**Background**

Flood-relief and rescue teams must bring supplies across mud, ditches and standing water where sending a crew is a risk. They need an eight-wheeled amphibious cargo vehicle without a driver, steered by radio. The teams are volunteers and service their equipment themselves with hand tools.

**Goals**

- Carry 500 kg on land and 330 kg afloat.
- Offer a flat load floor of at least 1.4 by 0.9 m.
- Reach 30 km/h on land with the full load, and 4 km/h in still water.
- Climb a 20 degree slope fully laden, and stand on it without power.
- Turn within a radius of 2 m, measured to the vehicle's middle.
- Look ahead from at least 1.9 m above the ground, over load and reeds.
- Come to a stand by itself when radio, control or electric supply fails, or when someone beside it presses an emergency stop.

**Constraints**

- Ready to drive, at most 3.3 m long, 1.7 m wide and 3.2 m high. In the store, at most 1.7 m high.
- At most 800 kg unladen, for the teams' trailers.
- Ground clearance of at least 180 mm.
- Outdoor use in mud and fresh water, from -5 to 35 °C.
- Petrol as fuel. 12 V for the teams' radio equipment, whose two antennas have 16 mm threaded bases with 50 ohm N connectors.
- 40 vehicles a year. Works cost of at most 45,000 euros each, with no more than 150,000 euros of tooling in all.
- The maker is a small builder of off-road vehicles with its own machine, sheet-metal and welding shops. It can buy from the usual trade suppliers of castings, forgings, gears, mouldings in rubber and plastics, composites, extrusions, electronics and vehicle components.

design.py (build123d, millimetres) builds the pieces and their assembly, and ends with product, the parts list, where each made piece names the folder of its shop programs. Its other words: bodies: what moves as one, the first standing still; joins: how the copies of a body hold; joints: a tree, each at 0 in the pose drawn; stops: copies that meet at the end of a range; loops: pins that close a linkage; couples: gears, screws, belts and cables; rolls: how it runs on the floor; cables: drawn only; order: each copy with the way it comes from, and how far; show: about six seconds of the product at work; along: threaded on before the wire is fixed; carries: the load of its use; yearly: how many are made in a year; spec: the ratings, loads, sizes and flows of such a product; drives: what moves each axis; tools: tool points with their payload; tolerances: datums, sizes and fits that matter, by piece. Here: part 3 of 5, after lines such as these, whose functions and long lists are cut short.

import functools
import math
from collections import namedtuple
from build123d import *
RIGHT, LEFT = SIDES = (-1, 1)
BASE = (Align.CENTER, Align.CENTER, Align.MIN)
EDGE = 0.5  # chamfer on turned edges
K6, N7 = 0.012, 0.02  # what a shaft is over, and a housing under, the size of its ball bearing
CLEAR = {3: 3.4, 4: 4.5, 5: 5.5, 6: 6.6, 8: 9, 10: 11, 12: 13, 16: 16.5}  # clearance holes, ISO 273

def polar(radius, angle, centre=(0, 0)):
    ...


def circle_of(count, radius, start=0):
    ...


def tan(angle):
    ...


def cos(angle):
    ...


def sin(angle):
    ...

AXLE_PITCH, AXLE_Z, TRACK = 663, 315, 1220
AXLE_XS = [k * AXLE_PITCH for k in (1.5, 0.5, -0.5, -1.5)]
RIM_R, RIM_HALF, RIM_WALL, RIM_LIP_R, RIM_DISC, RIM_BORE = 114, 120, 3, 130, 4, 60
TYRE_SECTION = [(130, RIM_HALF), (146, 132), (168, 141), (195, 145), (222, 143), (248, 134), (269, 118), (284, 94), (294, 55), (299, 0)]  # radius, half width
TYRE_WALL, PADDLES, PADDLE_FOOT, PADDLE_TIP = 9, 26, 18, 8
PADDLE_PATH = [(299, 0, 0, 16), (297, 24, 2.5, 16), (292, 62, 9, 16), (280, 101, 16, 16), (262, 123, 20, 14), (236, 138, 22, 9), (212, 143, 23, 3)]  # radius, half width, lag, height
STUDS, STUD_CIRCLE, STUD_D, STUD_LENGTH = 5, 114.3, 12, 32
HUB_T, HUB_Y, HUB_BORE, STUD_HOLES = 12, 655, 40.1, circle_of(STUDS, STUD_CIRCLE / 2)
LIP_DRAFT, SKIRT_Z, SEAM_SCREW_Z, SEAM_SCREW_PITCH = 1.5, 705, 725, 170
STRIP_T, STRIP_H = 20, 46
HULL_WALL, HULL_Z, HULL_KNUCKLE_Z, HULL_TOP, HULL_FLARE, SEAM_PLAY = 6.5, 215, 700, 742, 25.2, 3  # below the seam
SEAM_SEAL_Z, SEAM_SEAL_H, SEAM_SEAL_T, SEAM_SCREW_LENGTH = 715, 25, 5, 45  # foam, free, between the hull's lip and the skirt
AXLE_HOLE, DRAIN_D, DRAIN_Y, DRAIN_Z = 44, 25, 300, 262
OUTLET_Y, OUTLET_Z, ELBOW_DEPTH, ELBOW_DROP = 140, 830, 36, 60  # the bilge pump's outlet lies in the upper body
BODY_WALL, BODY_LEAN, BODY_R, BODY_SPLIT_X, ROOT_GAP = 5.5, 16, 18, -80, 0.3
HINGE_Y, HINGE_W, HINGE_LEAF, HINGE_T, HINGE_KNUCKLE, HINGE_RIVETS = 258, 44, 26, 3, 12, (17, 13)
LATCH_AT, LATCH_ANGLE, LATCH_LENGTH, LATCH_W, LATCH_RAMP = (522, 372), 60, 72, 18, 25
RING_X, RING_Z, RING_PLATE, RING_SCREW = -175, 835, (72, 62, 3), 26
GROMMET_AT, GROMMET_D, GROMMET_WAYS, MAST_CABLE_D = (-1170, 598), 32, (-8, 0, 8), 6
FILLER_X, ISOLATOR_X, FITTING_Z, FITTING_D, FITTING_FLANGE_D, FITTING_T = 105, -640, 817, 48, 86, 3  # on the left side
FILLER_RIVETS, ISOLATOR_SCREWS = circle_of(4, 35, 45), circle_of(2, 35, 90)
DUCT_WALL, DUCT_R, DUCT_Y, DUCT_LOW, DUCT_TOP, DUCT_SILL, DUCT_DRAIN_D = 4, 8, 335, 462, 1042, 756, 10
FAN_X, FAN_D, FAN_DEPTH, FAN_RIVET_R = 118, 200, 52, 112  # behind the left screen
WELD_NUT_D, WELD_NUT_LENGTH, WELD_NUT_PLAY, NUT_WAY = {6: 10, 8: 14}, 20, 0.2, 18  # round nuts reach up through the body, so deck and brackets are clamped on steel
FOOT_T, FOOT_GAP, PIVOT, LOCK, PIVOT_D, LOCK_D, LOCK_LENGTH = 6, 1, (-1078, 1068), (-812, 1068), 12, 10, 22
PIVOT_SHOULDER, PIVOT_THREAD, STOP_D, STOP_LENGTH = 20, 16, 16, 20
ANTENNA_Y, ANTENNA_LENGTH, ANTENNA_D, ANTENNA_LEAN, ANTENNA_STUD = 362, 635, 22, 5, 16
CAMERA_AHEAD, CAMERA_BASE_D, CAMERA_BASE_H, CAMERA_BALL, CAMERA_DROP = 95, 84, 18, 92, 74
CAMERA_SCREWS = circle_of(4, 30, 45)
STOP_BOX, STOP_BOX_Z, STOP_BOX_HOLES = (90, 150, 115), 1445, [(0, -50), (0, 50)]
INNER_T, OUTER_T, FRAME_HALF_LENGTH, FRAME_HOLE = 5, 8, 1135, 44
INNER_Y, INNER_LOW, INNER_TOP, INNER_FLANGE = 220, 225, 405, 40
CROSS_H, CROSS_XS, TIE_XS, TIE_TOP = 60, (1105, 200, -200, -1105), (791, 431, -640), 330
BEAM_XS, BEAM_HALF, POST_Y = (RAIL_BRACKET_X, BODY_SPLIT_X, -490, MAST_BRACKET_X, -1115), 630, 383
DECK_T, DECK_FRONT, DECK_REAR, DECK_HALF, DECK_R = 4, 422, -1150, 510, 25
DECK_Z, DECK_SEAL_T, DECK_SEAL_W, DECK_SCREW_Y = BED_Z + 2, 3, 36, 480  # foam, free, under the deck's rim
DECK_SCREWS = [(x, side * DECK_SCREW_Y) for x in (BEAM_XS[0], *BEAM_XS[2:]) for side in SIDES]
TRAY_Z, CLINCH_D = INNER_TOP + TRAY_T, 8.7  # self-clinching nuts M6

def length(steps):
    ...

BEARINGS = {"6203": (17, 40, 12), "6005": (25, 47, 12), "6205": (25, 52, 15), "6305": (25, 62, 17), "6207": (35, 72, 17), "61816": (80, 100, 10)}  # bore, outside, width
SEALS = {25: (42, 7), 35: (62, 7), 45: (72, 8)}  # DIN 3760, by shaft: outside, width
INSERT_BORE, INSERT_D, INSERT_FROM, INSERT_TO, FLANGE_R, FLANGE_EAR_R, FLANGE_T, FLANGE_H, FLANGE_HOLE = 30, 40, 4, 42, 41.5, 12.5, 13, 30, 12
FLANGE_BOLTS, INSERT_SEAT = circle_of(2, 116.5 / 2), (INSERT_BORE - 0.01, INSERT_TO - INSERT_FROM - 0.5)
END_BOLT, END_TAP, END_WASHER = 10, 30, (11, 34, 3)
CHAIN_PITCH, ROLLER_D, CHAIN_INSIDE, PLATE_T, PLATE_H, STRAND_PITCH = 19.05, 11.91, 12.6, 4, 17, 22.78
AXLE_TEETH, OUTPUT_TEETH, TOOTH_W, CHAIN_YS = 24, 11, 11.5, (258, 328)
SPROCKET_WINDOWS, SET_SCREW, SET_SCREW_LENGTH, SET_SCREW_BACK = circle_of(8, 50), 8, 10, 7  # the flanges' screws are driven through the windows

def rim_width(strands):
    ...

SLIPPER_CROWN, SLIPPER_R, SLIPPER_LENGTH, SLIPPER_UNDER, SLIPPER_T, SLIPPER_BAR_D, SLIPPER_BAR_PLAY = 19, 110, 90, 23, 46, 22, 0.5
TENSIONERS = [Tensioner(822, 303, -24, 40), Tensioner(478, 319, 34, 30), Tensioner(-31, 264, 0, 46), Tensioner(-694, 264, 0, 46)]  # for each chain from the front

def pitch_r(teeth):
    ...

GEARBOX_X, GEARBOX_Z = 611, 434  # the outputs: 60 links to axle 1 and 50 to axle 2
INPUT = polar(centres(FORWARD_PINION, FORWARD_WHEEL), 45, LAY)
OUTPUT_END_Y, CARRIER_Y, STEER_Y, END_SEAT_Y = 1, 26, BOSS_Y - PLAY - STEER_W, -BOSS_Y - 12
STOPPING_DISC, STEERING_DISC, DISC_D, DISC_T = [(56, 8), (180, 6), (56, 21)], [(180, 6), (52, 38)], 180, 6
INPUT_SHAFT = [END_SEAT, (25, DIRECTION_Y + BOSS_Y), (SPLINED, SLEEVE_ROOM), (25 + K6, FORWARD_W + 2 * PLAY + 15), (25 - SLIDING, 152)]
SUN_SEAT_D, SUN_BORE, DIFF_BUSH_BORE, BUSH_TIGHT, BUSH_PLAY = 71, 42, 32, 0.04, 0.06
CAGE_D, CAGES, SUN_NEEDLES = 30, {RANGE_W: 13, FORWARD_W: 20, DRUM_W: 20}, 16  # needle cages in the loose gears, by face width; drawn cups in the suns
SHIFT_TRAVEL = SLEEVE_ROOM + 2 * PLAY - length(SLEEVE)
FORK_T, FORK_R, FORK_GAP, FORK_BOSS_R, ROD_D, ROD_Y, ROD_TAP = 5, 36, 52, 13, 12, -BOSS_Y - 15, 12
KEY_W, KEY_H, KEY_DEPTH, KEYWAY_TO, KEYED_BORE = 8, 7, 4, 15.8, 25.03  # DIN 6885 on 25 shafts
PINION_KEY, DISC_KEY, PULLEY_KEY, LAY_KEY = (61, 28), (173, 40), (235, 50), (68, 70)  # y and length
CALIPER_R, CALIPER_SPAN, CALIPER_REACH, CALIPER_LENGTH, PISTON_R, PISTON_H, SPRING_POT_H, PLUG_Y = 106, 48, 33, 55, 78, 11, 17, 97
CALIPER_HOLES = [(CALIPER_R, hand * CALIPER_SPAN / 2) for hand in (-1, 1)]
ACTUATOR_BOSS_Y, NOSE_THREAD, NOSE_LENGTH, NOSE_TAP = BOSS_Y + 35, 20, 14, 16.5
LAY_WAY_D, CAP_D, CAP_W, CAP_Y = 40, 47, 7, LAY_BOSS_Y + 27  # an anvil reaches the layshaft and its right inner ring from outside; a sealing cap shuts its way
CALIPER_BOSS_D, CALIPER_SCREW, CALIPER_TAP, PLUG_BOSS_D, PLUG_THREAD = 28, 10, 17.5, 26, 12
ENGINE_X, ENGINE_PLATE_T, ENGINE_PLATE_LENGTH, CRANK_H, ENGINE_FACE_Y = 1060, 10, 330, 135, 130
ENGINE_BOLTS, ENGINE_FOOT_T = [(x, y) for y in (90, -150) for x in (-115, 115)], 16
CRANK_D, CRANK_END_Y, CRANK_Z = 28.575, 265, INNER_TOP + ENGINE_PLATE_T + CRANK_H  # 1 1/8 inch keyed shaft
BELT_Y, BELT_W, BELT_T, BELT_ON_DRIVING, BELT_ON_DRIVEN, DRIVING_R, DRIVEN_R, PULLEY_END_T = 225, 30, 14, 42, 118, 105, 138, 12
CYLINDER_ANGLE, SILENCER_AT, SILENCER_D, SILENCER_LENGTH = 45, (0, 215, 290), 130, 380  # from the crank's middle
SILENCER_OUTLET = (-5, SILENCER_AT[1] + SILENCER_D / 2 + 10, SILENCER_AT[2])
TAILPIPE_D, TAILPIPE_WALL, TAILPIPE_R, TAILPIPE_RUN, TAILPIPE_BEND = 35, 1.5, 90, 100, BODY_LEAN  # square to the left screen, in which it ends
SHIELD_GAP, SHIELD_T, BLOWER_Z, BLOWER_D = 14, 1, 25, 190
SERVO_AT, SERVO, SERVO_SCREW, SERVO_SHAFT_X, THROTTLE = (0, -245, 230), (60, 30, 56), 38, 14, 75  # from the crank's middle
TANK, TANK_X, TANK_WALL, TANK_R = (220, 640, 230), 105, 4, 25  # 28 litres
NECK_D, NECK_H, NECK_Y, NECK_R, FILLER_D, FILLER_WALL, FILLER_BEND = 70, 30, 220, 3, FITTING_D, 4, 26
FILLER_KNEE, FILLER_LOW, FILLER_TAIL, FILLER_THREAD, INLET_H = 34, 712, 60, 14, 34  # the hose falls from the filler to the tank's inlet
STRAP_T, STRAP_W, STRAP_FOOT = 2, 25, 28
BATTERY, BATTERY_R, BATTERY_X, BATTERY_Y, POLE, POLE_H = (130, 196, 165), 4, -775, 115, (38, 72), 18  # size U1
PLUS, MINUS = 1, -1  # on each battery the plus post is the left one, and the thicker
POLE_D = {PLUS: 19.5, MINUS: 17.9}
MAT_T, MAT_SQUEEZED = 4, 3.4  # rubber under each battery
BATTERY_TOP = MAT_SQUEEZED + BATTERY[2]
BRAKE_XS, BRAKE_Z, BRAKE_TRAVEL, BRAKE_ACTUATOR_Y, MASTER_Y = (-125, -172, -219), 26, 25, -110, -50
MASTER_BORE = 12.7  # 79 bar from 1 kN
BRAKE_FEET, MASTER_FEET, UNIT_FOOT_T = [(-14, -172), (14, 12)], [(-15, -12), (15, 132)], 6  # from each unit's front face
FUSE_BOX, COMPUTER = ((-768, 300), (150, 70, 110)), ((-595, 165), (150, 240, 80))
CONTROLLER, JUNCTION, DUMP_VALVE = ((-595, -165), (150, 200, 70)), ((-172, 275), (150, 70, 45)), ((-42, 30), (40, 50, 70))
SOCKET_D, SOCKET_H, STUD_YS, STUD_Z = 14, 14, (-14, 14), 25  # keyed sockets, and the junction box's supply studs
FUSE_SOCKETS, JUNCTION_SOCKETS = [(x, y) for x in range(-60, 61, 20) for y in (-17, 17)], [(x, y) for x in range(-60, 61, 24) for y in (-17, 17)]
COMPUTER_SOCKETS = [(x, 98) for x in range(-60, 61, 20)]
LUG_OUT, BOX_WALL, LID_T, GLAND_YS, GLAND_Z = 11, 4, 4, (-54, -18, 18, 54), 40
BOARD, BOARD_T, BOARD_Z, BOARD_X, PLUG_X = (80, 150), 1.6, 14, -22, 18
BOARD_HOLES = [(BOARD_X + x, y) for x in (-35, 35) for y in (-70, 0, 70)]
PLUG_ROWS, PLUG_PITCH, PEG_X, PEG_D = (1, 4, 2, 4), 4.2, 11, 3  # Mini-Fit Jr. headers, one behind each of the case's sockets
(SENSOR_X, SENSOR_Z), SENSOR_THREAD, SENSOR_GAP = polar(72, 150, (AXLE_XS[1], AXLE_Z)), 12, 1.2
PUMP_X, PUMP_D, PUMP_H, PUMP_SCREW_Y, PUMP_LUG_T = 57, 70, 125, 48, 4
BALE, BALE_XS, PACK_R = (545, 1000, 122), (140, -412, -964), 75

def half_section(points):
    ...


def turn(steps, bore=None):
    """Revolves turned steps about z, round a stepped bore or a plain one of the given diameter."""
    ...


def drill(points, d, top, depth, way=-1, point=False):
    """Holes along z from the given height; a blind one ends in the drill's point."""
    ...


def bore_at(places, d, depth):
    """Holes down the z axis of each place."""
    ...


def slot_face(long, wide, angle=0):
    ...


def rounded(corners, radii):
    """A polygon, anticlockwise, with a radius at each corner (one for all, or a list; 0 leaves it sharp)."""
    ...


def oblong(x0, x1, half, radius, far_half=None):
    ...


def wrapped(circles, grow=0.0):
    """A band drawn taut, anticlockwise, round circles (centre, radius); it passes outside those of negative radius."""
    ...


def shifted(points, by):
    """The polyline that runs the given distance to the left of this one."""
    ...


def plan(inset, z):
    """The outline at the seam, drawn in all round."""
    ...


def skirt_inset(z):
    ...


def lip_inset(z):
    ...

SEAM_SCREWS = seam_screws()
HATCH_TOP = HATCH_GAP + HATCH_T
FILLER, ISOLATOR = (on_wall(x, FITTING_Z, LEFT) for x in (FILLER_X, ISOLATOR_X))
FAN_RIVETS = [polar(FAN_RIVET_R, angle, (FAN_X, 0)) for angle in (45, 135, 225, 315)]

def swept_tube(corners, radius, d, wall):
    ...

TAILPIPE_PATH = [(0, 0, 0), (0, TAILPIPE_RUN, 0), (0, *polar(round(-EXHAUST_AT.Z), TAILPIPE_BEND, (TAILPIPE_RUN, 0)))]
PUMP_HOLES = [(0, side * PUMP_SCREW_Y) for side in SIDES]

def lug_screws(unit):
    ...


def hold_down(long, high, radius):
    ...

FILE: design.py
def make_battery_strap():
    return hold_down(BATTERY[0], BATTERY_TOP, BATTERY_R)


def make_battery_mat():
    with BuildPart() as mat:
        extrude(oblong(-BATTERY[0] / 2 + 2, BATTERY[0] / 2 - 2, BATTERY[1] / 2, 8), MAT_T)
    return mat.part


def make_tailpipe():
    return swept_tube(TAILPIPE_PATH, TAILPIPE_R, TAILPIPE_D, TAILPIPE_WALL)


def make_controller_board():
    with BuildPart() as board:
        with BuildSketch():
            with Locations((BOARD_X, 0)):
                Rectangle(*BOARD)
            with Locations(*BOARD_HOLES):
                Circle(1.6, mode=Mode.SUBTRACT)
            with Locations(*sorted({(PEG_X, y + hand * PLUG_PITCH * (rows - 1) / 2) for y, rows in zip(GLAND_YS, PLUG_ROWS) for hand in (-1, 1)})):
                Circle(PEG_D / 2, mode=Mode.SUBTRACT)
        extrude(amount=BOARD_T)
    return board.part


# ================================================================ bought pieces: standard parts
HEX = {6: (10, 4, 5.2), 8: (13, 5.3, 6.8), 10: (16, 6.4, 8.4), 12: (18, 7.5, 10.8), 16: (24, 10, 8)}  # across flats, head, nut (thin at M16)
CAP = {4: (7, 3), 5: (8.5, 4), 6: (10, 5), 8: (13, 6), 10: (16, 8)}  # head, key
BUTTON = {3: (5.7, 1.65, 2), 6: (10.5, 3.3, 4), 8: (14, 4.4, 5)}  # head, height, key


def rod(d, start, end, at=(0, 0), mode=Mode.ADD):
    with Locations((*at, start)):
        Cylinder(d / 2, end - start, align=BASE, mode=mode)


def block(x0, x1, y0, y1, z0, z1, radius=0, mode=Mode.ADD):
    """A box, with its upright edges rounded."""
    extrude(Pos(0, (y0 + y1) / 2, z0) * oblong(x0, x1, (y1 - y0) / 2, radius), z1 - z0, mode=mode)


def hexagon(flats, start, end, mode=Mode.ADD):
    extrude(Pos(0, 0, start) * rounded(circle_of(6, flats / 2 / cos(30)), 0), end - start, mode=mode)


def spun(points, place=Location(), mode=Mode.ADD):
    add(place * Solid.revolve(half_section(points), 360, Axis.Z), mode=mode)


def stub(place, d, long, mode=Mode.ADD):
    add(place * Solid.make_cylinder(d / 2, long), mode=mode)


def make_hex_bolt(d, long):
    with BuildPart() as bolt:
        hexagon(HEX[d][0], 0, HEX[d][1])
        rod(d, -long, 0)
    return bolt.part


def make_nut(d):
    with BuildPart() as nut:
        hexagon(HEX[d][0], 0, HEX[d][2])
        rod(d, 0, HEX[d][2], mode=Mode.SUBTRACT)
    return nut.part


def make_lock_nut(d):
    flats, _, high = HEX[d]
    with BuildPart() as nut:
        add(make_nut(d))
        spun([(d / 2, high), (0.47 * flats, high), (0.4 * flats, high + 0.3 * d), (d / 2, high + 0.3 * d)])
    return nut.part


def make_clinch_nut():
    with BuildPart() as nut:
        spun([(3, -0.9), (CLINCH_D / 2, -0.9), (CLINCH_D / 2, 0), (5.5, 0), (5.5, 4), (3, 4)])
    return nut.part


def make_weld_nut(d):
    """A round nut that hangs below z = 0."""
    with BuildPart() as nut:
        rod(WELD_NUT_D[d], -WELD_NUT_LENGTH, 0)
        rod(d, -WELD_NUT_LENGTH, 0, mode=Mode.SUBTRACT)
    return nut.part


def make_cap_screw(d, long):
    with BuildPart() as screw:
        spun([(0, -long), (d / 2, -long), (d / 2, 0), (CAP[d][0] / 2, 0), (CAP[d][0] / 2, d), (0, d)])
        hexagon(CAP[d][1], 0.45 * d, d, Mode.SUBTRACT)
    return screw.part


def make_button_screw(d, long):
    head, high, key = BUTTON[d]
    with BuildPart() as screw:
        spun([(0, -long), (d / 2, -long), (d / 2, 0), (head / 2, 0), (head / 2, 0.25 * high), (0.62 * key, high), (0, high)])
        hexagon(key, 0.4 * high, high, Mode.SUBTRACT)
    return screw.part


def make_set_screw():
    with BuildPart() as screw:
        rod(SET_SCREW, -SET_SCREW_LENGTH, 0)
        hexagon(4, -3, 0, Mode.SUBTRACT)
    return screw.part


def make_seam_screw():
    with BuildPart() as screw:
        spun([(0, -SEAM_SCREW_LENGTH), (0.5, -SEAM_SCREW_LENGTH), (2.4, 3.8 - SEAM_SCREW_LENGTH), (2.4, 0), (4.55, 0), (4.55, 2.3), (3, 4), (0, 4)])
    return screw.part


def make_rivet(d, grip):
    head = [(0.875 * d, 0), (0.6 * d, 0.42 * d), (0, 0.6 * d)]
    with BuildPart() as rivet:
        spun([*head[::-1], (d / 2, 0), (d / 2, -grip), *[(r, -grip - z) for r, z in head]])
    return rivet.part


def make_dowel(d, long):
    with BuildPart() as dowel:
        turn([(d, long, d / 10)])
    return dowel.part


def make_ring(bore, d, long):
    """Washers and collars."""
    with BuildPart() as ring:
        spun([(bore / 2, 0), (d / 2, 0), (d / 2, long), (bore / 2, long)])
    return ring.part


def make_bush(shaft, seat, long):
    return make_ring(shaft + BUSH_PLAY, seat + BUSH_TIGHT, long)


def make_needle_cage(long, shaft=25, seat=CAGE_D):
    return make_ring(shaft + 2 * K6, seat - BUSH_PLAY, long)


def make_flange_bearing():
    """The oval housing, with the insert's outer ring in its spherical seat."""
    with BuildPart() as housing:
        extrude(Face(wrapped([(FLANGE_BOLTS[0], FLANGE_EAR_R), ((0, 0), FLANGE_R), (FLANGE_BOLTS[1], FLANGE_EAR_R), ((0, 0), FLANGE_R)])), FLANGE_T, dir=(0, 0, 1))
        spun([(0, FLANGE_T), (FLANGE_R - 2, FLANGE_T), (FLANGE_R - 4, FLANGE_H), (0, FLANGE_H)])
        rod(INSERT_D + 0.1, 0, FLANGE_H, mode=Mode.SUBTRACT)
        rod(56, 0, 10, mode=Mode.SUBTRACT)
        drill(FLANGE_BOLTS, FLANGE_HOLE, FLANGE_T, FLANGE_T)
    return housing.part


def make_flange_bearing_ring():
    with BuildPart() as ring:
        rod(INSERT_D, INSERT_FROM, INSERT_TO)
        rod(INSERT_BORE, INSERT_FROM, INSERT_TO, mode=Mode.SUBTRACT)
    return ring.part


def inner_ring_d(name):
    bore, outside, _ = BEARINGS[name]
    return round(bore + 0.32 * (outside - bore), 1)


def make_inner_ring(name):
    return make_ring(BEARINGS[name][0], inner_ring_d(name), BEARINGS[name][2])


def make_outer_ring(name):
    """With its balls and seals, which lie a little below the ring's faces."""
    _, outside, wide = BEARINGS[name]
    near, far = inner_ring_d(name) / 2 + 0.05, outside / 2 - 3.5
    with BuildPart() as ring:
        spun([(near, 0.3), (far, 0.3), (far, 0), (outside / 2, 0), (outside / 2, wide), (far, wide), (far, wide - 0.3), (near, wide - 0.3)])
    return ring.part


def make_shaft_seal(shaft):
    outside, wide = SEALS[shaft]
    lip, rim = shaft / 2, outside / 2
    with BuildPart() as seal:
        spun([(rim, 0), (rim, wide), (lip + 2, wide), (lip, 3), (lip, 2), (lip + 3, 1), (lip + 4, wide - 2), (rim - 2, wide - 2), (rim - 2, 0)])
    return seal.part


def make_sealing_cap():
    """A steel cup in rubber, open toward z = 0."""
    rim = CAP_D / 2
    with BuildPart() as cap:
        spun([(rim - 2, 0), (rim - EDGE, 0), (rim, EDGE), (rim, CAP_W), (0, CAP_W), (0, CAP_W - 2), (rim - 2, CAP_W - 2)])
    return cap.part


def make_key(long):
    """Along z, standing on x = 0."""
    with BuildPart() as key:
        extrude(Plane.YZ * slot_face(long, KEY_W, 90), KEY_H)
    return key.part


def make_plug(d, long, head, high):
    """Plugs, caps and grommets' like: a shank below z = 0 and a head above."""
    with BuildPart() as plug:
        spun([(0, -long), (d / 2, -long), (d / 2, 0), (head / 2, 0), (head / 2, 0.7 * high), (0.42 * head, high), (0, high)])
    return plug.part


def make_bush_fitting(d, long, head, high, bore):
    """Grommets, glands and hose fittings: a plug with a way through."""
    with BuildPart() as fitting:
        add(make_plug(d, long, head, high))
        rod(bore, -long, high, mode=Mode.SUBTRACT)
    return fitting.part


def make_grommet():
    """Split, with a close way for each cable."""
    with BuildPart() as grommet:
        add(make_plug(GROMMET_D, 10, 42, 6))
        drill([(x, 0) for x in GROMMET_WAYS], MAST_CABLE_D, 6, 16)
    return grommet.part


# ================================================================ bought pieces: wheels and chains
def make_tyre():
    """Chevron paddles that run down over both shoulders."""
    path = [(r, hand * w, lag, high) for hand, part in ((-1, PADDLE_PATH[:0:-1]), (1, PADDLE_PATH)) for r, w, lag, high in part]
    sections = []
    for before, (r, w, lag, high), after in zip(path[:1] + path, path, path[1:] + path[-1:]):
        normal = Vector(after[1] - before[1], 0, before[0] - after[0]).normalized()
        corners = [Vector(r, half, w) + normal * rise for half, rise in ((-PADDLE_FOOT / 2, -4), (PADDLE_FOOT / 2, -4), (PADDLE_TIP / 2, high), (-PADDLE_TIP / 2, high))]
        sections.append(Rot(0, 0, lag) * Wire.make_polygon(corners))
    paddle = Solid.make_loft(sections, ruled=True)
    outer = [(r, -w) for r, w in TYRE_SECTION] + TYRE_SECTION[-2::-1]
    beads = {hand: [(RIM_R, hand * RIM_HALF), (RIM_R, hand * (RIM_HALF - 14))] for hand in (-1, 1)}
    with BuildPart() as tyre:
        spun(outer + beads[1] + shifted(outer, TYRE_WALL)[0][::-2] + beads[-1][::-1])
        add([Rot(0, 0, 360 * k / PADDLES) * paddle for k in range(PADDLES)])
    return tyre.part


def make_rim():
    """Pressed steel, 9 inch, with z outward from the tyre's middle."""
    well, disc, lip = RIM_R - 16, HUB_Y + HUB_T - TRACK / 2, RIM_HALF + RIM_WALL
    half = [(well, 25), (RIM_R, 55), (RIM_R, RIM_HALF), (RIM_LIP_R, RIM_HALF), (RIM_LIP_R, lip + 5), (RIM_LIP_R - RIM_WALL, lip + 5), (RIM_LIP_R - 6, lip),
            (RIM_R - RIM_WALL, lip), (RIM_R - RIM_WALL, 56), (well - RIM_WALL, 26)]
    dish = [(well - RIM_WALL, 20), (80, disc + RIM_DISC), (RIM_BORE / 2, disc + RIM_DISC), (RIM_BORE / 2, disc), (77, disc), (well - RIM_WALL, 10)]
    with BuildPart() as rim:
        spun(half + dish + [(r, -z) for r, z in half[::-1]])
        drill(STUD_HOLES, CLEAR[STUD_D], disc + RIM_DISC, RIM_DISC)
        stub(Pos(RIM_R - 8, 0, 45) * Rot(0, -15, 0), 9, 36)  # valve
    return rim.part


def make_wheel_stud():
    with BuildPart() as stud:
        spun([(0, -5), (9.5, -5), (9.5, 0), (STUD_D / 2, 0), (STUD_D / 2, STUD_LENGTH), (0, STUD_LENGTH)])
    return stud.part


def chain(wheels, tensioner, origin, strands):
    """Rollers between rows of waisted plates, round the front and rear sprockets (centre, teeth) and over a slipper, in x and z from the origin."""
    x, z, tilt, _ = tensioner
    slipper = polar(SLIPPER_CROWN - SLIPPER_R, 90 + tilt, (x - origin[0], z - origin[1])), -SLIPPER_R - PLATE_H / 2
    path = wrapped([*[(at, pitch_r(teeth)) for at, teeth in wheels], slipper])
    seats = [polar(pitch_r(teeth), 360 * k / teeth, at) for at, teeth in wheels for k in range(teeth)]
    seated, pins = sorted(path.param_at_point(seat) for seat in seats if path.distance_to(seat) < 1e-4), []
    for start, end in zip(seated, seated[1:] + [seated[0] + 1]):
        links = round((end - start) * path.length / CHAIN_PITCH)
        pins += [path @ ((start + (end - start) * k / links) % 1) for k in range(links)]
    pins = [next((Vector(seat) for seat in seats if (pin - Vector(seat)).length < 2), pin) for pin in pins]
    rims = []
    for hand in (-1, 1):
        rim = []
        for before, pin, after in zip(pins[-1:] + pins, pins, pins[1:] + pins[:1]):
            along = (after - before).normalized()
            out = along.cross(Vector(0, 0, hand))
            rim += [pin + out * (PLATE_H / 2) + along * step for step in (-4, 4)] + [(pin + after) / 2 + out * (PLATE_H / 2 - 3)]
        rims.append(Wire.make_polygon(rim))
    plates, inside = Face(rims[1], [rims[0]]), CHAIN_INSIDE + (strands - 1) * STRAND_PITCH
    rows = [(inside / 2, PLATE_T), (-inside / 2 - PLATE_T, PLATE_T)] + [(CHAIN_INSIDE - inside / 2, inside - 2 * CHAIN_INSIDE)] * (strands - 1)
    with BuildPart() as run:
        for z, thick in rows:
            extrude(Pos(0, 0, z) * plates, thick, dir=(0, 0, 1))
        with Locations(*pins):
            Cylinder(ROLLER_D / 2, inside)
    return run.part


Chain = namedtuple("Chain", "name start end y strands")
CHAINS = [Chain("Front drive chain", GEARBOX_X, AXLE_XS[0], CHAIN_YS[0], 1), Chain("Rear drive chain", GEARBOX_X, AXLE_XS[1], CHAIN_YS[1], 2),
          Chain("Middle axle chain", AXLE_XS[1], AXLE_XS[2], CHAIN_YS[0], 2), Chain("Axle chain", AXLE_XS[2], AXLE_XS[3], CHAIN_YS[1], 1)]


def shaft_at(x):
    return x, GEARBOX_Z if x == GEARBOX_X else AXLE_Z


def drive_chain(k):
    """About the shaft that drives it."""
    _, start, end, _, strands = CHAINS[k]
    origin = shaft_at(start)
    wheels = [((0, 0), OUTPUT_TEETH if start == GEARBOX_X else AXLE_TEETH), ((end - start, AXLE_Z - origin[1]), AXLE_TEETH)]
    return chain(sorted(wheels, reverse=True), TENSIONERS[k], origin, strands)


def make_front_drive_chain():
    return drive_chain(0)


def make_rear_drive_chain():
    return drive_chain(1)


def make_middle_axle_chain():
    return drive_chain(2)


def make_axle_chain():
    return drive_chain(3)


# ================================================================ bought pieces: engine, belt drive and brakes
ALONG_Y, AGAINST_Y, ALONG_X = Rot(-90, 0, 0), Rot(90, 0, 0), Rot(0, 90, 0)
SERVO_HOLES = [(hand * SERVO_SCREW, 0) for hand in (-1, 1)]
SILENCER_HOLES = [(hand * 40, 0) for hand in (-1, 1)]
SILENCER_PAD = Pos(SILENCER_AT[0], ENGINE_FACE_Y, SILENCER_AT[2] - 105) * ALONG_Y
SERVO_PAD, BLOWER_NECK = Pos(SERVO_AT) * AGAINST_Y, DUCT_Y + SERVO_AT[1] - 3
CLEANER_AT = (0, -60, 340)
ENGINE_SOCKETS = [Pos(-112, y, z) * Rot(0, -90, 0) for y, z in ((-215, 50), (-185, 50), (-155, 50))]  # speed, ignition, alternator


def make_engine():
    """Air-cooled V-twin, about the middle of its crank."""
    with BuildPart() as engine:
        block(-140, 140, -175, 115, -CRANK_H, ENGINE_FOOT_T - CRANK_H, 20)
        extrude(Plane.XZ.offset(-ENGINE_FACE_Y) * rounded([(-95, 10 - CRANK_H), (95, 10 - CRANK_H), (95, 60), (58, 210), (-58, 210), (-95, 60)], 15), ENGINE_FACE_Y + 120)
        for hand in (-1, 1):
            bank = Pos(0, hand * 12 - 10, 0) * Rot(0, hand * CYLINDER_ANGLE, 0)
            stub(bank, 96, 260)
            for z in range(140, 250, 18):
                extrude(bank * Pos(0, 0, z) * oblong(-66, 66, 72, 18), 7)
            extrude(bank * Pos(0, 0, 250) * oblong(-62, 62, 66, 14), 34)
            extrude(bank * Pos(0, 0, 284) * oblong(-42, 42, 52, 22), 24)
            stub(Pos(hand * 120, -10, 195) * Rot(0, -hand * 45, 0), 36, 160)  # inlet manifold
        shroud = wrapped([((0, 25), 125), ((150, 165), 60), ((0, 215), 50), ((-150, 165), 60)])
        extrude(Plane.XZ.offset(120) * Face(shroud), -SERVO_AT[1] - 120, dir=(0, -1, 0))
        blower = Pos(0, SERVO_AT[1], BLOWER_Z) * AGAINST_Y
        spun([(0, 0), (BLOWER_D / 2 + 3, 0), (BLOWER_D / 2 + 3, BLOWER_NECK), (BLOWER_D / 2, BLOWER_NECK), (BLOWER_D / 2, 14), (0, 14)], blower)  # screen and inlet ring
        for at in ENGINE_SOCKETS:
            stub(at, SOCKET_D, 45)
        stub(Pos(-128, -120, -35) * ALONG_Y, 78, 170)  # starter
        stub(Pos(90, 10, -40) * ALONG_X, 76, 85)  # oil filter
        block(-35, 35, -100, 10, 205, CLEANER_AT[2] - 20, 10)  # carburettor
        rod(50, CLEANER_AT[2] - 20, CLEANER_AT[2] + 15, CLEANER_AT[:2])
        drill(ENGINE_BOLTS, 26, 0, CRANK_H - ENGINE_FOOT_T)
        drill(ENGINE_BOLTS, CLEAR[10], 0, CRANK_H)
        stub(Pos(0, -100, 0) * ALONG_Y, 35.1, 100 + ENGINE_FACE_Y, Mode.SUBTRACT)
        stub(Pos(0, -50.1, 0) * ALONG_Y, 140, 100.2, Mode.SUBTRACT)
        for pad, holes, d in ((SILENCER_PAD, SILENCER_HOLES, 8), (SERVO_PAD, SERVO_HOLES, 6)):
            bore_at([pad * Pos(hole) for hole in holes], d, 20)
    return engine.part


def make_crankshaft():
    """Along z, which points to the belt."""
    with BuildPart() as crank:
        spun([(0, -99), (17.5, -99), (17.5, -50), (65, -50), (65, 50), (17.5, 50), (17.5, ENGINE_FACE_Y + 10), (CRANK_D / 2, ENGINE_FACE_Y + 10), (CRANK_D / 2, CRANK_END_Y), (0, CRANK_END_Y)])
        extrude(Plane.YZ.offset(CRANK_D / 2 - KEY_DEPTH) * Pos(0, BELT_Y) * slot_face(PULLEY_KEY[1], KEY_W, 90), KEY_H, mode=Mode.SUBTRACT)  # key and bolt as on the input shaft
        rod(END_BOLT, CRANK_END_Y - END_TAP, CRANK_END_Y, mode=Mode.SUBTRACT)
    return crank.part


def make_air_cleaner():
    with BuildPart() as cleaner:
        spun([(0, -170), (55, -170), (62, -160), (62, 110), (67, 110), (67, 160), (55, 170), (0, 170)], Pos(0, 0, 70) * ALONG_X)
        rod(60, 0, 30)
        rod(50, 0, 15, mode=Mode.SUBTRACT)
        stub(Pos(-120, 0, 70) * AGAINST_Y, 50, 100)
    return cleaner.part


def make_silencer():
    """With its header, flange and heat shield, in the engine's coordinates."""
    r, half = SILENCER_D / 2, SILENCER_LENGTH / 2
    with BuildPart() as silencer:
        spun([(0, -half), (r - 12, -half), (r, 12 - half), (r, half - 12), (r - 12, half), (0, half)], Pos(SILENCER_AT) * ALONG_X)
        shield = r + SHIELD_GAP
        add(Pos(SILENCER_AT) * ALONG_X * Rot(0, 0, 125) * Solid.revolve(half_section([(shield, -half), (shield + SHIELD_T, -half), (shield + SHIELD_T, half), (shield, half)]), 170, Axis.Z))
        for x in (-120, 120):
            rod(12, SILENCER_AT[2], SILENCER_AT[2] + shield + SHIELD_T / 2, (x, SILENCER_AT[1]))
        extrude(SILENCER_PAD * slot_face(112, 46), 8)
        stub(SILENCER_PAD, 40, SILENCER_AT[1] - ENGINE_FACE_Y + 20)
        rod(38, SILENCER_AT[2] - 105, SILENCER_AT[2], SILENCER_AT[:2])
        stub(Pos(SILENCER_OUTLET) * Pos(0, -30, 0) * ALONG_Y, TAILPIPE_D + 6, 60)
        stub(Pos(SILENCER_OUTLET) * ALONG_Y, TAILPIPE_D, 30, Mode.SUBTRACT)
        bore_at([SILENCER_PAD * Pos(hole) for hole in SILENCER_HOLES], CLEAR[8], 9)
    return silencer.part


def pulley(rim, belt_r, shaft, end, back):
    """Two coned sheaves about the belt's middle; the end of the keyed bore takes the centre bolt."""
    groove = lambda r: BELT_W / 2 + (r - belt_r - BELT_T) * tan(13)
    low = max(belt_r - 60, 28) if belt_r > 60 else belt_r
    with BuildPart() as sheaves:
        spun([(shaft / 2, -40), (30, -40), (rim, -groove(rim) - 4), (rim, -groove(rim)), (low, -groove(low)), (low, groove(low)), (rim, groove(rim)),
              (rim, groove(rim) + 4), *back, (26, end + PULLEY_END_T), (CLEAR[END_BOLT] / 2, end + PULLEY_END_T), (CLEAR[END_BOLT] / 2, end), (shaft / 2, end)])
        block(0, shaft / 2 + 3.3, -KEY_W / 2, KEY_W / 2, -40, end, mode=Mode.SUBTRACT)
    return sheaves.part


INPUT_END_Y = END_SEAT_Y + length(INPUT_SHAFT)


def make_driving_pulley():
    return pulley(DRIVING_R, BELT_ON_DRIVING, CRANK_D, CRANK_END_Y - BELT_Y, [(92, 36), (88, 70), (66, 98), (40, 106), (26, 106)])


def make_driven_pulley():
    return pulley(DRIVEN_R, BELT_ON_DRIVEN, KEYED_BORE, INPUT_END_Y - BELT_Y, [(60, 34), (56, 84), (26, 84)])


def make_drive_belt():
    """About the input shaft."""
    crank = (ENGINE_X - GEARBOX_X - INPUT[0], CRANK_Z - GEARBOX_Z - INPUT[1])
    path = wrapped([((0, 0), BELT_ON_DRIVEN), (crank, BELT_ON_DRIVING)])
    inner = BELT_W / 2 - BELT_T * tan(13)
    with BuildPart() as belt:
        with BuildSketch(Plane(path @ 0, x_dir=(path @ 0).normalized(), z_dir=path % 0)):
            Polygon((0, -inner), (BELT_T, -BELT_W / 2), (BELT_T, BELT_W / 2), (0, inner), align=None)
        sweep(path=path, is_frenet=False, binormal=None)
    return belt.part


def caliper(pot_d, pot_h):
    """About the disc's axis, lying toward +x, with z = 0 on the gearbox's bosses."""
    with BuildPart() as body:
        block(CALIPER_R - 12, CALIPER_R + 12, -36, 36, 0, CALIPER_LENGTH, 10)
        block(60, CALIPER_R, -27, 27, CALIPER_REACH - 18, CALIPER_LENGTH, 14)
        rod(pot_d, CALIPER_LENGTH - 6, CALIPER_LENGTH + pot_h, (PISTON_R, 0))
        rod(DISC_D + 4, CALIPER_REACH - 0.3, CALIPER_REACH + DISC_T + 0.3, mode=Mode.SUBTRACT)
        drill(CALIPER_HOLES, CLEAR[CALIPER_SCREW], CALIPER_LENGTH, CALIPER_LENGTH)
    return body.part


def make_brake_caliper():
    return caliper(34, PISTON_H)


def make_spring_caliper():
    """Disc springs in its pot clamp the disc until oil pressure lifts them."""
    return caliper(52, SPRING_POT_H)


def make_dump_valve():
    with BuildPart() as valve:
        lugged(DUMP_VALVE[1])
        sockets([(0, 0)], DUMP_VALVE[1][2])
    return valve.part


def feet(holes):
    """A foot along y for a unit whose axis lies BRAKE_Z above the tray."""
    block(-22, 22, holes[0][1] - 9, holes[1][1] + 9, -BRAKE_Z, UNIT_FOOT_T - BRAKE_Z, 6)
    drill(holes, CLEAR[6], UNIT_FOOT_T - BRAKE_Z, UNIT_FOOT_T)


BRAKE_SOCKET = (0, -110, 58)


def make_brake_actuator():
    """Its rod points along +y from the front face at y = 0."""
    with BuildPart() as actuator:
        feet(BRAKE_FEET)
        extrude(Plane.XZ * oblong(-20, 20, 21, 8), 158)
        extrude(Plane.XZ.offset(60) * Pos(0, 38) * oblong(-19, 19, 21, 16), 98)
        sockets([BRAKE_SOCKET[:2]], BRAKE_SOCKET[2])
        stub(Pos(0, -30, 0) * ALONG_Y, 16.1, 30, Mode.SUBTRACT)
        stub(Pos(0, -40 - BRAKE_TRAVEL, 0) * ALONG_Y, 26.1, 10 + BRAKE_TRAVEL, Mode.SUBTRACT)
    return actuator.part


PUSHROD_END, PISTON_LENGTH = 30, 70


def make_brake_pushrod():
    with BuildPart() as pushrod:
        back = -40 - BRAKE_TRAVEL
        spun([(0, back), (13, back), (13, back + 10), (8, back + 10), (8, PUSHROD_END), (4, PUSHROD_END), (4, PUSHROD_END + 12), (0, PUSHROD_END + 12)], ALONG_Y)
    return pushrod.part


def make_master_cylinder():
    with BuildPart() as cylinder:
        feet(MASTER_FEET)
        block(-8, 8, 0, 120, -BRAKE_Z, 0)
        stub(ALONG_Y, 34, 120)
        rod(16, 0, 30, (0, 55))
        spun([(0, 28), (18, 28), (18, 72), (20, 72), (20, 82), (0, 82)], Pos(0, 55, 0))
        stub(ALONG_Y, MASTER_BORE + 0.1, BRAKE_ACTUATOR_Y + PUSHROD_END + PISTON_LENGTH + BRAKE_TRAVEL - MASTER_Y + 10, Mode.SUBTRACT)
    return cylinder.part


def make_master_piston():
    with BuildPart() as piston:
        spun([(4, 0), (MASTER_BORE / 2, 0), (MASTER_BORE / 2, PISTON_LENGTH), (0, PISTON_LENGTH), (0, 14), (4, 14)], ALONG_Y)
    return piston.part


SHIFT_PLUNGER_Z = -ROD_Y - ACTUATOR_BOSS_Y  # the rod's end, from the actuator's shoulder


def make_shift_actuator():
    """Screws into the gearbox by its nose, which points to -z."""
    with BuildPart() as actuator:
        spun([(6.1, -NOSE_LENGTH), (NOSE_THREAD / 2, -NOSE_LENGTH), (NOSE_THREAD / 2, 0), (21, 0), (21, 112), (16, 118), (0, 118),
              (0, 28 + SHIFT_TRAVEL), (9.05, 28 + SHIFT_TRAVEL), (9.05, 20), (5.05, 20), (5.05, 0), (6.1, 0)])
        sockets([(0, 0)], 118)
    return actuator.part


def make_shift_plunger():
    with BuildPart() as plunger:
        spun([(0, SHIFT_PLUNGER_Z - 9), (3, SHIFT_PLUNGER_Z - 9), (3, SHIFT_PLUNGER_Z), (5, SHIFT_PLUNGER_Z), (5, 20), (9, 20), (9, 28), (0, 28)])
    return plunger.part


SERVO_SOCKET = Pos(-SERVO[0] / 2 + 12, SERVO[1] / 2, 30) * ALONG_Y


def make_throttle_servo():
    long, wide, high = SERVO
    with BuildPart() as servo:
        block(-long / 2, long / 2, -wide / 2, wide / 2, 0, high, 4)
        block(-SERVO_SCREW - 8, SERVO_SCREW + 8, -wide / 2, wide / 2, 0, 4, 4)
        drill(SERVO_HOLES, CLEAR[6], 4, 4)
        stub(SERVO_SOCKET, SOCKET_D, SOCKET_H)
        spun([(0, high - 16), (6.05, high - 16), (6.05, high - 11.9), (4.05, high - 11.9), (4.05, high), (0, high)], Pos(SERVO_SHAFT_X, 0, 0), Mode.SUBTRACT)
    return servo.part


def make_throttle_horn():
    with BuildPart() as horn:
        spun([(0, -15.95), (6, -15.95), (6, -12), (4, -12), (4, 3), (0, 3)])
        extrude(Pos(0, 0, 2) * Face(wrapped([((0, 0), 9), ((0, 32), 5)])), 4, dir=(0, 0, 1))
    return horn.part


# ================================================================ bought pieces: electrics
def make_battery():
    long, wide, high = BATTERY
    with BuildPart() as battery:
        with Locations((0, 0, high / 2)):
            Box(long, wide, high)
        fillet(battery.edges().group_by(Axis.Z)[-1].filter_by(Axis.Y), BATTERY_R)
        for hand in (MINUS, PLUS):
            rod(POLE_D[hand], high, high + POLE_H, (POLE[0], hand * POLE[1]))
            block(-50, 50, hand * (STRAP_W / 2 + 15.2) - 15, hand * (STRAP_W / 2 + 15.2) + 15, high, high + 6, 4)  # vent covers, beside the strap
    return battery.part


def lugged(size):
    """A sealed case with a lug at each end."""
    long, wide, high = size
    block(-long / 2, long / 2, -wide / 2, wide / 2, 0, high, 8)
    block(-12, 12, -wide / 2 - LUG_OUT - 9, wide / 2 + LUG_OUT + 9, 0, UNIT_FOOT_T, 5)
    drill(lug_screws(((0, 0), size)), CLEAR[6], UNIT_FOOT_T, UNIT_FOOT_T)


def sockets(points, top):
    for at in points:
        rod(SOCKET_D, top, top + SOCKET_H, at)


def make_fuse_box():
    with BuildPart() as box:
        lugged(FUSE_BOX[1])
        sockets(FUSE_SOCKETS, FUSE_BOX[1][2])
    return box.part


def make_battery_isolator():
    """On its flange, with the key outside and two studs inside."""
    with BuildPart() as switch:
        spun([(0, -40), (FITTING_D / 2, -40), (FITTING_D / 2, 0), (FITTING_FLANGE_D / 2, 0), (FITTING_FLANGE_D / 2, FITTING_T), (20, FITTING_T), (18, 12), (0, 12)])
        block(-24, 24, -4, 4, 12, 28, 3)
        for x in STUD_YS:
            rod(10, -56, -40, (x, 0))
        drill(ISOLATOR_SCREWS, CLEAR[6], FITTING_T, FITTING_T)
    return switch.part


def make_computer():
    long, wide, high = COMPUTER[1]
    with BuildPart() as box:
        lugged(COMPUTER[1])
        for x in range(-54, 55, 18):
            block(x - 5, x + 5, -wide / 2 + 12, wide / 2 - 50, high - 12, high, mode=Mode.SUBTRACT)
        sockets(COMPUTER_SOCKETS, high)
    return box.part


def make_junction_box():
    with BuildPart() as box:
        lugged(JUNCTION[1])
        sockets(JUNCTION_SOCKETS, JUNCTION[1][2])
        for y in STUD_YS:
            stub(Pos(-JUNCTION[1][0] / 2, y, STUD_Z) * Rot(0, -90, 0), 6, SOCKET_H)
    return box.part


def make_cooling_fan():
    """In the left screen's coordinates, under z = 0; it blows outward."""
    with BuildPart() as fan:
        spun([(FAN_D / 2 - 4, 0), (FAN_D / 2, 0), (FAN_D / 2, -FAN_DEPTH), (FAN_D / 2 - 4, -FAN_DEPTH)], Pos(FAN_X, 0, 0))
        rod(80, -FAN_DEPTH, -6, (FAN_X, 0))
        for angle in (45, 135, 225, 315):
            arm = Pos(FAN_X, 0, 0) * Rot(0, 0, angle)
            extrude(arm * Pos(0, 0, -FAN_DEPTH) * oblong(0, FAN_D / 2 - 2, 4, 0), 6)
            extrude(arm * oblong(FAN_D / 2 - 3, FAN_RIVET_R + 8, 9, [0, 6, 6, 0]), -BODY_WALL)
        for k in range(7):
            extrude(Pos(FAN_X, 0, -24) * Rot(0, 0, 360 * k / 7) * Rot(35, 0, 0) * oblong(25, FAN_D / 2 - 10, 14, 0, 22), 2)
        rod(SOCKET_D, -FAN_DEPTH - SOCKET_H, -FAN_DEPTH, (FAN_X, 0))
        drill(FAN_RIVETS, 4.1, 0, BODY_WALL)
    return fan.part


LID_SCREWS = [(x * (CONTROLLER[1][0] / 2 - 8), y * (CONTROLLER[1][1] / 2 - 8)) for x in (-1, 1) for y in (-1, 1)]
GLANDS = [Pos(CONTROLLER[1][0] / 2, y, GLAND_Z) * ALONG_X for y in GLAND_YS]


def make_controller_case():
    long, wide, high = CONTROLLER[1]
    with BuildPart() as box:
        lugged(CONTROLLER[1])
        block(BOX_WALL - long / 2, long / 2 - BOX_WALL, BOX_WALL - wide / 2, wide / 2 - BOX_WALL, BOX_WALL, high, 4, Mode.SUBTRACT)
        for at in LID_SCREWS:
            rod(12, 0, high, at)
        for at in BOARD_HOLES:
            rod(7, 0, BOARD_Z, at)
        drill(LID_SCREWS, 4, high, 12)
        drill(BOARD_HOLES, 3, BOARD_Z, 9)
        bore_at(GLANDS, 20, BOX_WALL + 1)
    return box.part

def make_controller_lid():
    long, wide, _ = CONTROLLER[1]
    with BuildPart() as lid:
        block(-long / 2, long / 2, -wide / 2, wide / 2, 0, LID_T, 8)
        drill(LID_SCREWS, CLEAR[4], LID_T, LID_T)
    return lid.part


def make_speed_sensor():
    """Its face looks along +z at the teeth of a sprocket."""
    with BuildPart() as sensor:
        rod(SENSOR_THREAD, -30, INNER_T + CHAIN_YS[0] - rim_width(2) / 2 - INNER_Y - SENSOR_GAP)
        hexagon(17, -4, 0)
    return sensor.part


def make_bilge_pump():
    """Hangs by its lugs from the rear cross member, whose top is z = 0."""
    low = HULL_Z + HULL_WALL + 3 - AXLE_Z - CROSS_H / 2
    with BuildPart() as pump:
        spun([(0, low), (PUMP_D / 2 + 5, low), (PUMP_D / 2 + 5, low + 30), (PUMP_D / 2, low + 34), (PUMP_D / 2, low + PUMP_H), (0, low + PUMP_H + 8)], Pos(PUMP_X, 0, 0))
        block(-12, 50, -PUMP_SCREW_Y - 10, PUMP_SCREW_Y + 10, 0, PUMP_LUG_T, 8)
        block(PUMP_X - 22, PUMP_X + 22, -PUMP_D / 2 - 45, 0, low, low + 60, 10)  # float switch
        drill(PUMP_HOLES, CLEAR[6], PUMP_LUG_T, PUMP_LUG_T)
    return pump.part


ELBOW_TAIL = Pos(0, 0, -BODY_WALL - ELBOW_DEPTH) * Rot(-90 - BODY_LEAN, 0, 0)


def make_outlet_elbow():
    """The nut of the bilge outlet, in its coordinates; the hose comes from below, through a flap."""
    with BuildPart() as elbow:
        rod(38, -BODY_WALL - ELBOW_DEPTH - 16, -BODY_WALL)
        stub(ELBOW_TAIL, 28, ELBOW_DROP)
        rod(DRAIN_D, -BODY_WALL - ELBOW_DEPTH - 12, -BODY_WALL, mode=Mode.SUBTRACT)
        stub(ELBOW_TAIL, 19, ELBOW_DROP, Mode.SUBTRACT)
    return elbow.part


FILLER_SEAT = FILLER * Pos(0, 0, -BODY_WALL)
FILLER_ELBOW = (FILLER_SEAT * Pos(0, 0, -FILLER_KNEE)).position
FILLER_PATH = [tuple((FILLER * Pos(0, 0, FILLER_THREAD)).position), tuple(FILLER_ELBOW), (FILLER_X, FILLER_ELBOW.Y, FILLER_LOW), (FILLER_X, FILLER_ELBOW.Y - FILLER_TAIL, FILLER_LOW)]
INLET_PATH = [(0, 0, -14), (0, 0, INLET_H), (0, FILLER_TAIL, INLET_H)]


def make_filler_neck():
    """Its flange lies inside the body's left wall, and its threaded mouth outside."""
    pipe = swept_tube(FILLER_PATH, FILLER_BEND, FILLER_D, FILLER_WALL)
    with BuildPart() as neck:
        add(pipe)
        spun([(FILLER_D / 2 - 1, 0), (FITTING_FLANGE_D / 2, 0), (FITTING_FLANGE_D / 2, -FITTING_T), (FILLER_D / 2 - 1, -FITTING_T)], FILLER_SEAT)
        bore_at([FILLER_SEAT * Pos(at) for at in FILLER_RIVETS], 4.1, FITTING_T)
    return neck.part


def make_filler_cap():
    with BuildPart() as cap:
        spun([(FILLER_D / 2, 2 - FILLER_THREAD), (30, 2 - FILLER_THREAD), (30, 4), (26, 8), (0, 8), (0, 0), (FILLER_D / 2, 0)])
    return cap.part


def make_tank_inlet():
    pipe = swept_tube(INLET_PATH, FILLER_BEND, FILLER_D, FILLER_WALL)
    with BuildPart() as inlet:
        add(pipe)
        spun([(FILLER_D / 2 - 1, 0), (30, 0), (30, 5), (FILLER_D / 2 - 1, 5)])
    return inlet.part


FUEL_PORTS = [(-12, -10), (12, -10), (0, 12)]  # vapour, fuel, supply


def make_fuel_pump():
    """Hangs in the tank's right neck, with its strainer just over the floor."""
    with BuildPart() as pump:
        add(make_plug(FILLER_D, 14, 60, 5))
        rod(36, TANK_WALL + 6 - TANK[2] - NECK_H, -14)
        for at in FUEL_PORTS:
            rod(10, 5, 5 + SOCKET_H, at)
    return pump.part


STOP_BUTTON = Pos(-STOP_BOX[0] / 2, 0, 70) * Rot(0, -90, 0)


def make_stop_box():
    long, wide, high = STOP_BOX
    with BuildPart() as box:
        block(-long / 2, long / 2, -wide / 2, wide / 2, 0, high, 10)
        fillet(box.edges().group_by(Axis.Z)[-1], 6)
        drill(STOP_BOX_HOLES, 6, 0, 16, 1)
        bore_at([STOP_BUTTON], 22, 20)
    return box.part


def make_antenna():
    """On a 50 ohm N base, which holds the satellite antenna too; the whip is set a little forward."""
    with BuildPart() as antenna:
        spun([(0, -26), (ANTENNA_STUD / 2, -26), (ANTENNA_STUD / 2, 0), (19, 0), (19, 14), (15, 42), (0, 42)])
        r, top = ANTENNA_D / 2, ANTENNA_LENGTH
        spun([(0, 30), (r + 2, 30), (r + 2, 95), (r, 100), (r, top - 28), (r + 2, top - 26), (r + 2, top - 4), (r - 2, top), (0, top)], Rot(0, ANTENNA_LEAN, 0))
    return antenna.part


def make_camera_base():
    with BuildPart() as base:
        spun([(0, 0), (CAMERA_BASE_D / 2, 0), (CAMERA_BASE_D / 2, -CAMERA_BASE_H), (15.05, -CAMERA_BASE_H), (15.05, -9.05), (20.05, -9.05), (20.05, -3.95), (0, -3.95)])
        drill(CAMERA_SCREWS, 4, 0, 10)
    return base.part


def make_camera_yoke():
    under, cheek = -CAMERA_BASE_H - 0.5, CAMERA_BALL / 2 - 11
    with BuildPart() as yoke:
        spun([(0, -4), (20, -4), (20, -9), (15, -9), (15, under), (CAMERA_BASE_D / 2, under), (CAMERA_BASE_D / 2 + 4, under - 7), (0, under - 7)])
        for hand in (-1, 1):
            extrude(Plane.XZ.offset(hand * cheek) * Face(wrapped([((0, -CAMERA_DROP), 28), ((0, under - 24), 22)])), 12, dir=(0, -hand, 0))
        stub(Pos(0, -cheek - 8, -CAMERA_DROP) * ALONG_Y, 16.1, 2 * cheek + 16, Mode.SUBTRACT)
    return yoke.part


def make_camera_head():
    cheek = CAMERA_BALL / 2 - 11.05
    with BuildPart() as head:
        Sphere(CAMERA_BALL / 2)
        Box(2 * CAMERA_BALL, 2 * cheek, 2 * CAMERA_BALL, mode=Mode.INTERSECT)
        stub(Pos(0, -cheek - 7, 0) * ALONG_Y, 16, 2 * cheek + 14)
        spun([(0, 30), (25, 30), (25, 58), (21, 58), (21, 50), (0, 52)], ALONG_X)
    return head.part


# ================================================================ bought pieces: body fittings and the load
def make_rub_strip():
    """D-section rubber, laid round the seam."""
    path = plan(skirt_inset(SEAM_SCREW_Z), SEAM_SCREW_Z).outer_wire()
    half, lean = STRIP_H / 2, STRIP_H / 2 * tan(LIP_DRAFT)
    out = (path % 0).cross(Vector(0, 0, 1))
    out *= math.copysign(1, out.dot(path @ 0))
    section = [(lean, -half), (STRIP_T - 8, -half), (STRIP_T + 11 * tan(LIP_DRAFT), -11), (STRIP_T - 11 * tan(LIP_DRAFT), 11), (STRIP_T - 8, half), (-lean, half)]
    with BuildPart() as strip:
        sweep(Face(Wire.make_polygon([path @ 0 + out * a + Vector(0, 0, b) for a, b in section])), path)
        bore_at(SEAM_SCREWS, 5.5, STRIP_T + 2)
    return strip.part


def make_seam_seal():
    """Laid round the hull's lip and pierced by the seam screws; drawn before the skirt squeezes it."""
    def band(out):
        return Solid.make_loft([plan(lip_inset(z) - out, z).outer_wire() for z in (SEAM_SEAL_Z, SEAM_SEAL_Z + SEAM_SEAL_H)], ruled=True)

    with BuildPart() as seal:
        add(band(SEAM_SEAL_T))
        add(band(0), mode=Mode.SUBTRACT)
        bore_at(SEAM_SCREWS, 4.8, 2 * (BODY_WALL + SEAM_PLAY))
    return seal.part


def make_deck_seal():
    """Stuck under the deck, round both openings of the bed and round the screws; drawn before it is squeezed."""
    rear, front, half = BEAM_XS[-1] - DECK_SEAL_W / 2, DECK_FRONT - 1, DECK_SCREW_Y + DECK_SEAL_W / 2
    with BuildPart() as seal:
        extrude(oblong(rear, front, half, 8) - oblong(rear + DECK_SEAL_W, front - DECK_SEAL_W, half - DECK_SEAL_W, 8), -DECK_SEAL_T)
        drill(DECK_SCREWS, WELD_NUT_D[6], 0, DECK_SEAL_T)
    return seal.part


HINGE_AXIS_Z = HATCH_TOP + HINGE_KNUCKLE / 2 + 0.5


def make_hinge_leaf():
    """The fixed leaf with its pin, on the hood behind the hatch."""
    with BuildPart() as leaf:
        block(-HINGE_LEAF, -2, -HINGE_W / 2, HINGE_W / 2, 0, HINGE_T, 3)
        for y in (-HINGE_W / 2, 10):
            stub(Pos(0, y, HINGE_AXIS_Z) * ALONG_Y, HINGE_KNUCKLE, HINGE_W / 2 - 10)
            block(-8, -3, y, y + HINGE_W / 2 - 10, 0, HINGE_AXIS_Z)
        stub(Pos(0, -HINGE_W / 2, HINGE_AXIS_Z) * ALONG_Y, 5, HINGE_W)
        drill([(-HINGE_RIVETS[0], hand * HINGE_RIVETS[1]) for hand in (-1, 1)], 4.1, HINGE_T, HINGE_T)
    return leaf.part


def make_hinge_flap():
    with BuildPart() as flap:
        block(8, HINGE_LEAF, -HINGE_W / 2, HINGE_W / 2, HATCH_TOP, HATCH_TOP + HINGE_T, 3)
        block(0, 12, -9.95, 9.95, HATCH_TOP, HATCH_TOP + HINGE_T)
        stub(Pos(0, -9.95, HINGE_AXIS_Z) * ALONG_Y, HINGE_KNUCKLE, 19.9)
        stub(Pos(0, -10, HINGE_AXIS_Z) * ALONG_Y, 5, 20, Mode.SUBTRACT)
        drill([(HINGE_RIVETS[0], hand * HINGE_RIVETS[1]) for hand in (-1, 1)], 4.1, HATCH_TOP + HINGE_T, HINGE_T)
    return flap.part


def make_latch_post():
    with BuildPart() as post:
        spun([(0, -BODY_WALL - 12), (5, -BODY_WALL - 12), (5, 0), (10, 0), (10, HATCH_TOP), (4, HATCH_TOP), (4, HATCH_TOP + 6), (6, HATCH_TOP + 6), (6, HATCH_TOP + 9), (0, HATCH_TOP + 9)])
    return post.part


def make_latch_bar():
    """A turn button that lies over the hatch's corner; the ramps under its edges draw the hatch down on its seal."""
    with BuildPart() as bar:
        block(20 - LATCH_LENGTH, 20, -LATCH_W / 2, LATCH_W / 2, HATCH_TOP, HATCH_TOP + 6, 7)
        for facing, flat in ((0, 14), (90, 3), (180, LATCH_LENGTH - 27), (270, 3)):
            split(bisect_by=Plane((*polar(flat, facing), HATCH_TOP), z_dir=(*polar(-sin(LATCH_RAMP), facing), cos(LATCH_RAMP))))
        block(24 - LATCH_LENGTH, -10, -3, 3, HATCH_TOP + 4, HATCH_TOP + 16, 2)
        rod(8, 0, 20, mode=Mode.SUBTRACT)
    return bar.part


def make_lashing_ring():
    long, wide, t = RING_PLATE
    with BuildPart() as ring:
        block(-long / 2, long / 2, -wide / 2, wide / 2, 0, t, 10)
        block(-12, 12, 6, 24, t, t + 13, 3)
        with Locations((0, -4, t + 6)):
            Torus(15, 4)
        drill([(hand * RING_SCREW, 0) for hand in (-1, 1)], CLEAR[6], t, t)
    return ring.part


def make_pivot_screw():
    """ISO 7379 shoulder screw; z = 0 is the underside of its head."""
    end = -PIVOT_SHOULDER - PIVOT_THREAD
    with BuildPart() as screw:
        spun([(0, end), (5, end), (5, -PIVOT_SHOULDER), (PIVOT_D / 2, -PIVOT_SHOULDER), (PIVOT_D / 2, 0), (9, 0), (9, 9), (0, 9)])
        hexagon(6, 4, 9, Mode.SUBTRACT)
    return screw.part


def make_pack(size):
    with BuildPart() as pack:
        Box(*size, align=BASE)
        fillet(pack.edges(), min(PACK_R, size[2] / 2 - 10))
    return pack.part


# ================================================================ places, bodies, joints and the order of assembly
PLACES, BODIES, JOINS, JOINTS, STOPS, LOOPS, COUPLES, DRIVES, ORDER, WHEELS = {}, {"frame": []}, [], [], [], [], [], [], [], []
HERE, FLIP, UP, DOWN, AHEAD = Location(), Rot(180, 0, 0), (0, 0, 1), (0, 0, -1), (1, 0, 0)
OUT = {side: (0, side, 0) for side in SIDES}
HAND = {RIGHT: "right", LEFT: "left"}


def fit(name, *places, on="frame", **joins):
    """Sets copies of a piece on a body, with their joins to other copies, and returns their names."""
    earlier = PLACES.setdefault(name, [])
    names = [f"{name}-{len(earlier) + k + 1}" for k in range(len(places))]
    earlier += places
    BODIES.setdefault(on, []).extend(names)
    JOINS.extend([copy, other, kind] for kind, others in joins.items() for other in others for copy in names)
    return names


def place_of(copy):
    name, _, number = copy.rpartition("-")
    return PLACES[name][int(number) - 1]


def pattern(place, points, z):
    return [place * Pos(x, y, z) for x, y in points]


def put(copies, way=UP, travel=900):
    return [{"put": copies, "from": way, "travel": travel}]


def steer(copies, *moves):
    """A way in round a corner: the moves from the place outward, and then straight up."""
    return [{"put": copies, "path": [*moves, (0, 0, 900)]}]


def axially(copies, travel=40, hand=1):
    """Screws, rivets, bearings and the like go in along their own axes."""
    ways = {}
    for copy in copies:
        ways.setdefault(tuple(round(hand * v, 5) for v in place_of(copy).z_axis.direction), []).append(copy)
    return [step for way, names in ways.items() for step in put(names, way, travel)]


def aside(name, steps):
    ORDER.append({"group": name, "steps": steps})
    return ["@" + name]


def joint(name, place, on="frame", kind="hinge", axis=OUT[LEFT], **words):
    """A joint, and the body of the same name that it moves."""
    JOINTS.append({"name": name, "type": kind, "on": on, "moves": name, "at": tuple(place.position), "axis": tuple(axis), **words})
    return name


def gearing(follows, drive, follower, driver, ratio, **words):
    COUPLES.append({"follows": follows, "drive": drive, "ratio": ratio, "between": follower + driver, **words})


def tie(a, b, place):
    LOOPS.append({"between": [a, b], "at": tuple(place.position), "axis": OUT[LEFT]})


def drive(name, by, rated, peak, speed, **words):
    DRIVES.append({"joint": name, "by": by, "rated": rated, "peak": peak, "speed": speed, **words})


def bearing(size, place, shaft, turns, stands="frame", **seat):
    """Tight on its shaft; without a join to its seat, the outer ring slides."""
    return fit(f"Bearing {size}", place, on=stands, **seat) + fit(f"Inner ring {size}", place, on=turns, press=shaft)


def flange_bearing(place, shaft, turns):
    return fit("Flange bearing", place) + fit("Flange bearing ring", place, on=turns, clamp=shaft)


def flange_bolts(place):
    return fit("Hex bolt M10x30, thread lock", *pattern(place, FLANGE_BOLTS, FLANGE_T))


def set_screw(place, z, shaft_d, on):
    return fit("Set screw M8, thread lock", place * Pos(shaft_d / 2 + SET_SCREW_LENGTH, 0, z) * ALONG_X, on=on)


def keyed(key, place, shaft_d, on):
    """A parallel key, and its step."""
    return put(fit(f"Key {KEY_W}x{KEY_H}x{key[1]}", place * Pos(shaft_d / 2 - KEY_DEPTH, 0, 0), on=on), tuple(place.x_axis.direction), 20)


# ---------------------------------------------------------------- frame
PUMP_AT = Pos(CROSS_XS[-1], 0, AXLE_Z + CROSS_H / 2)
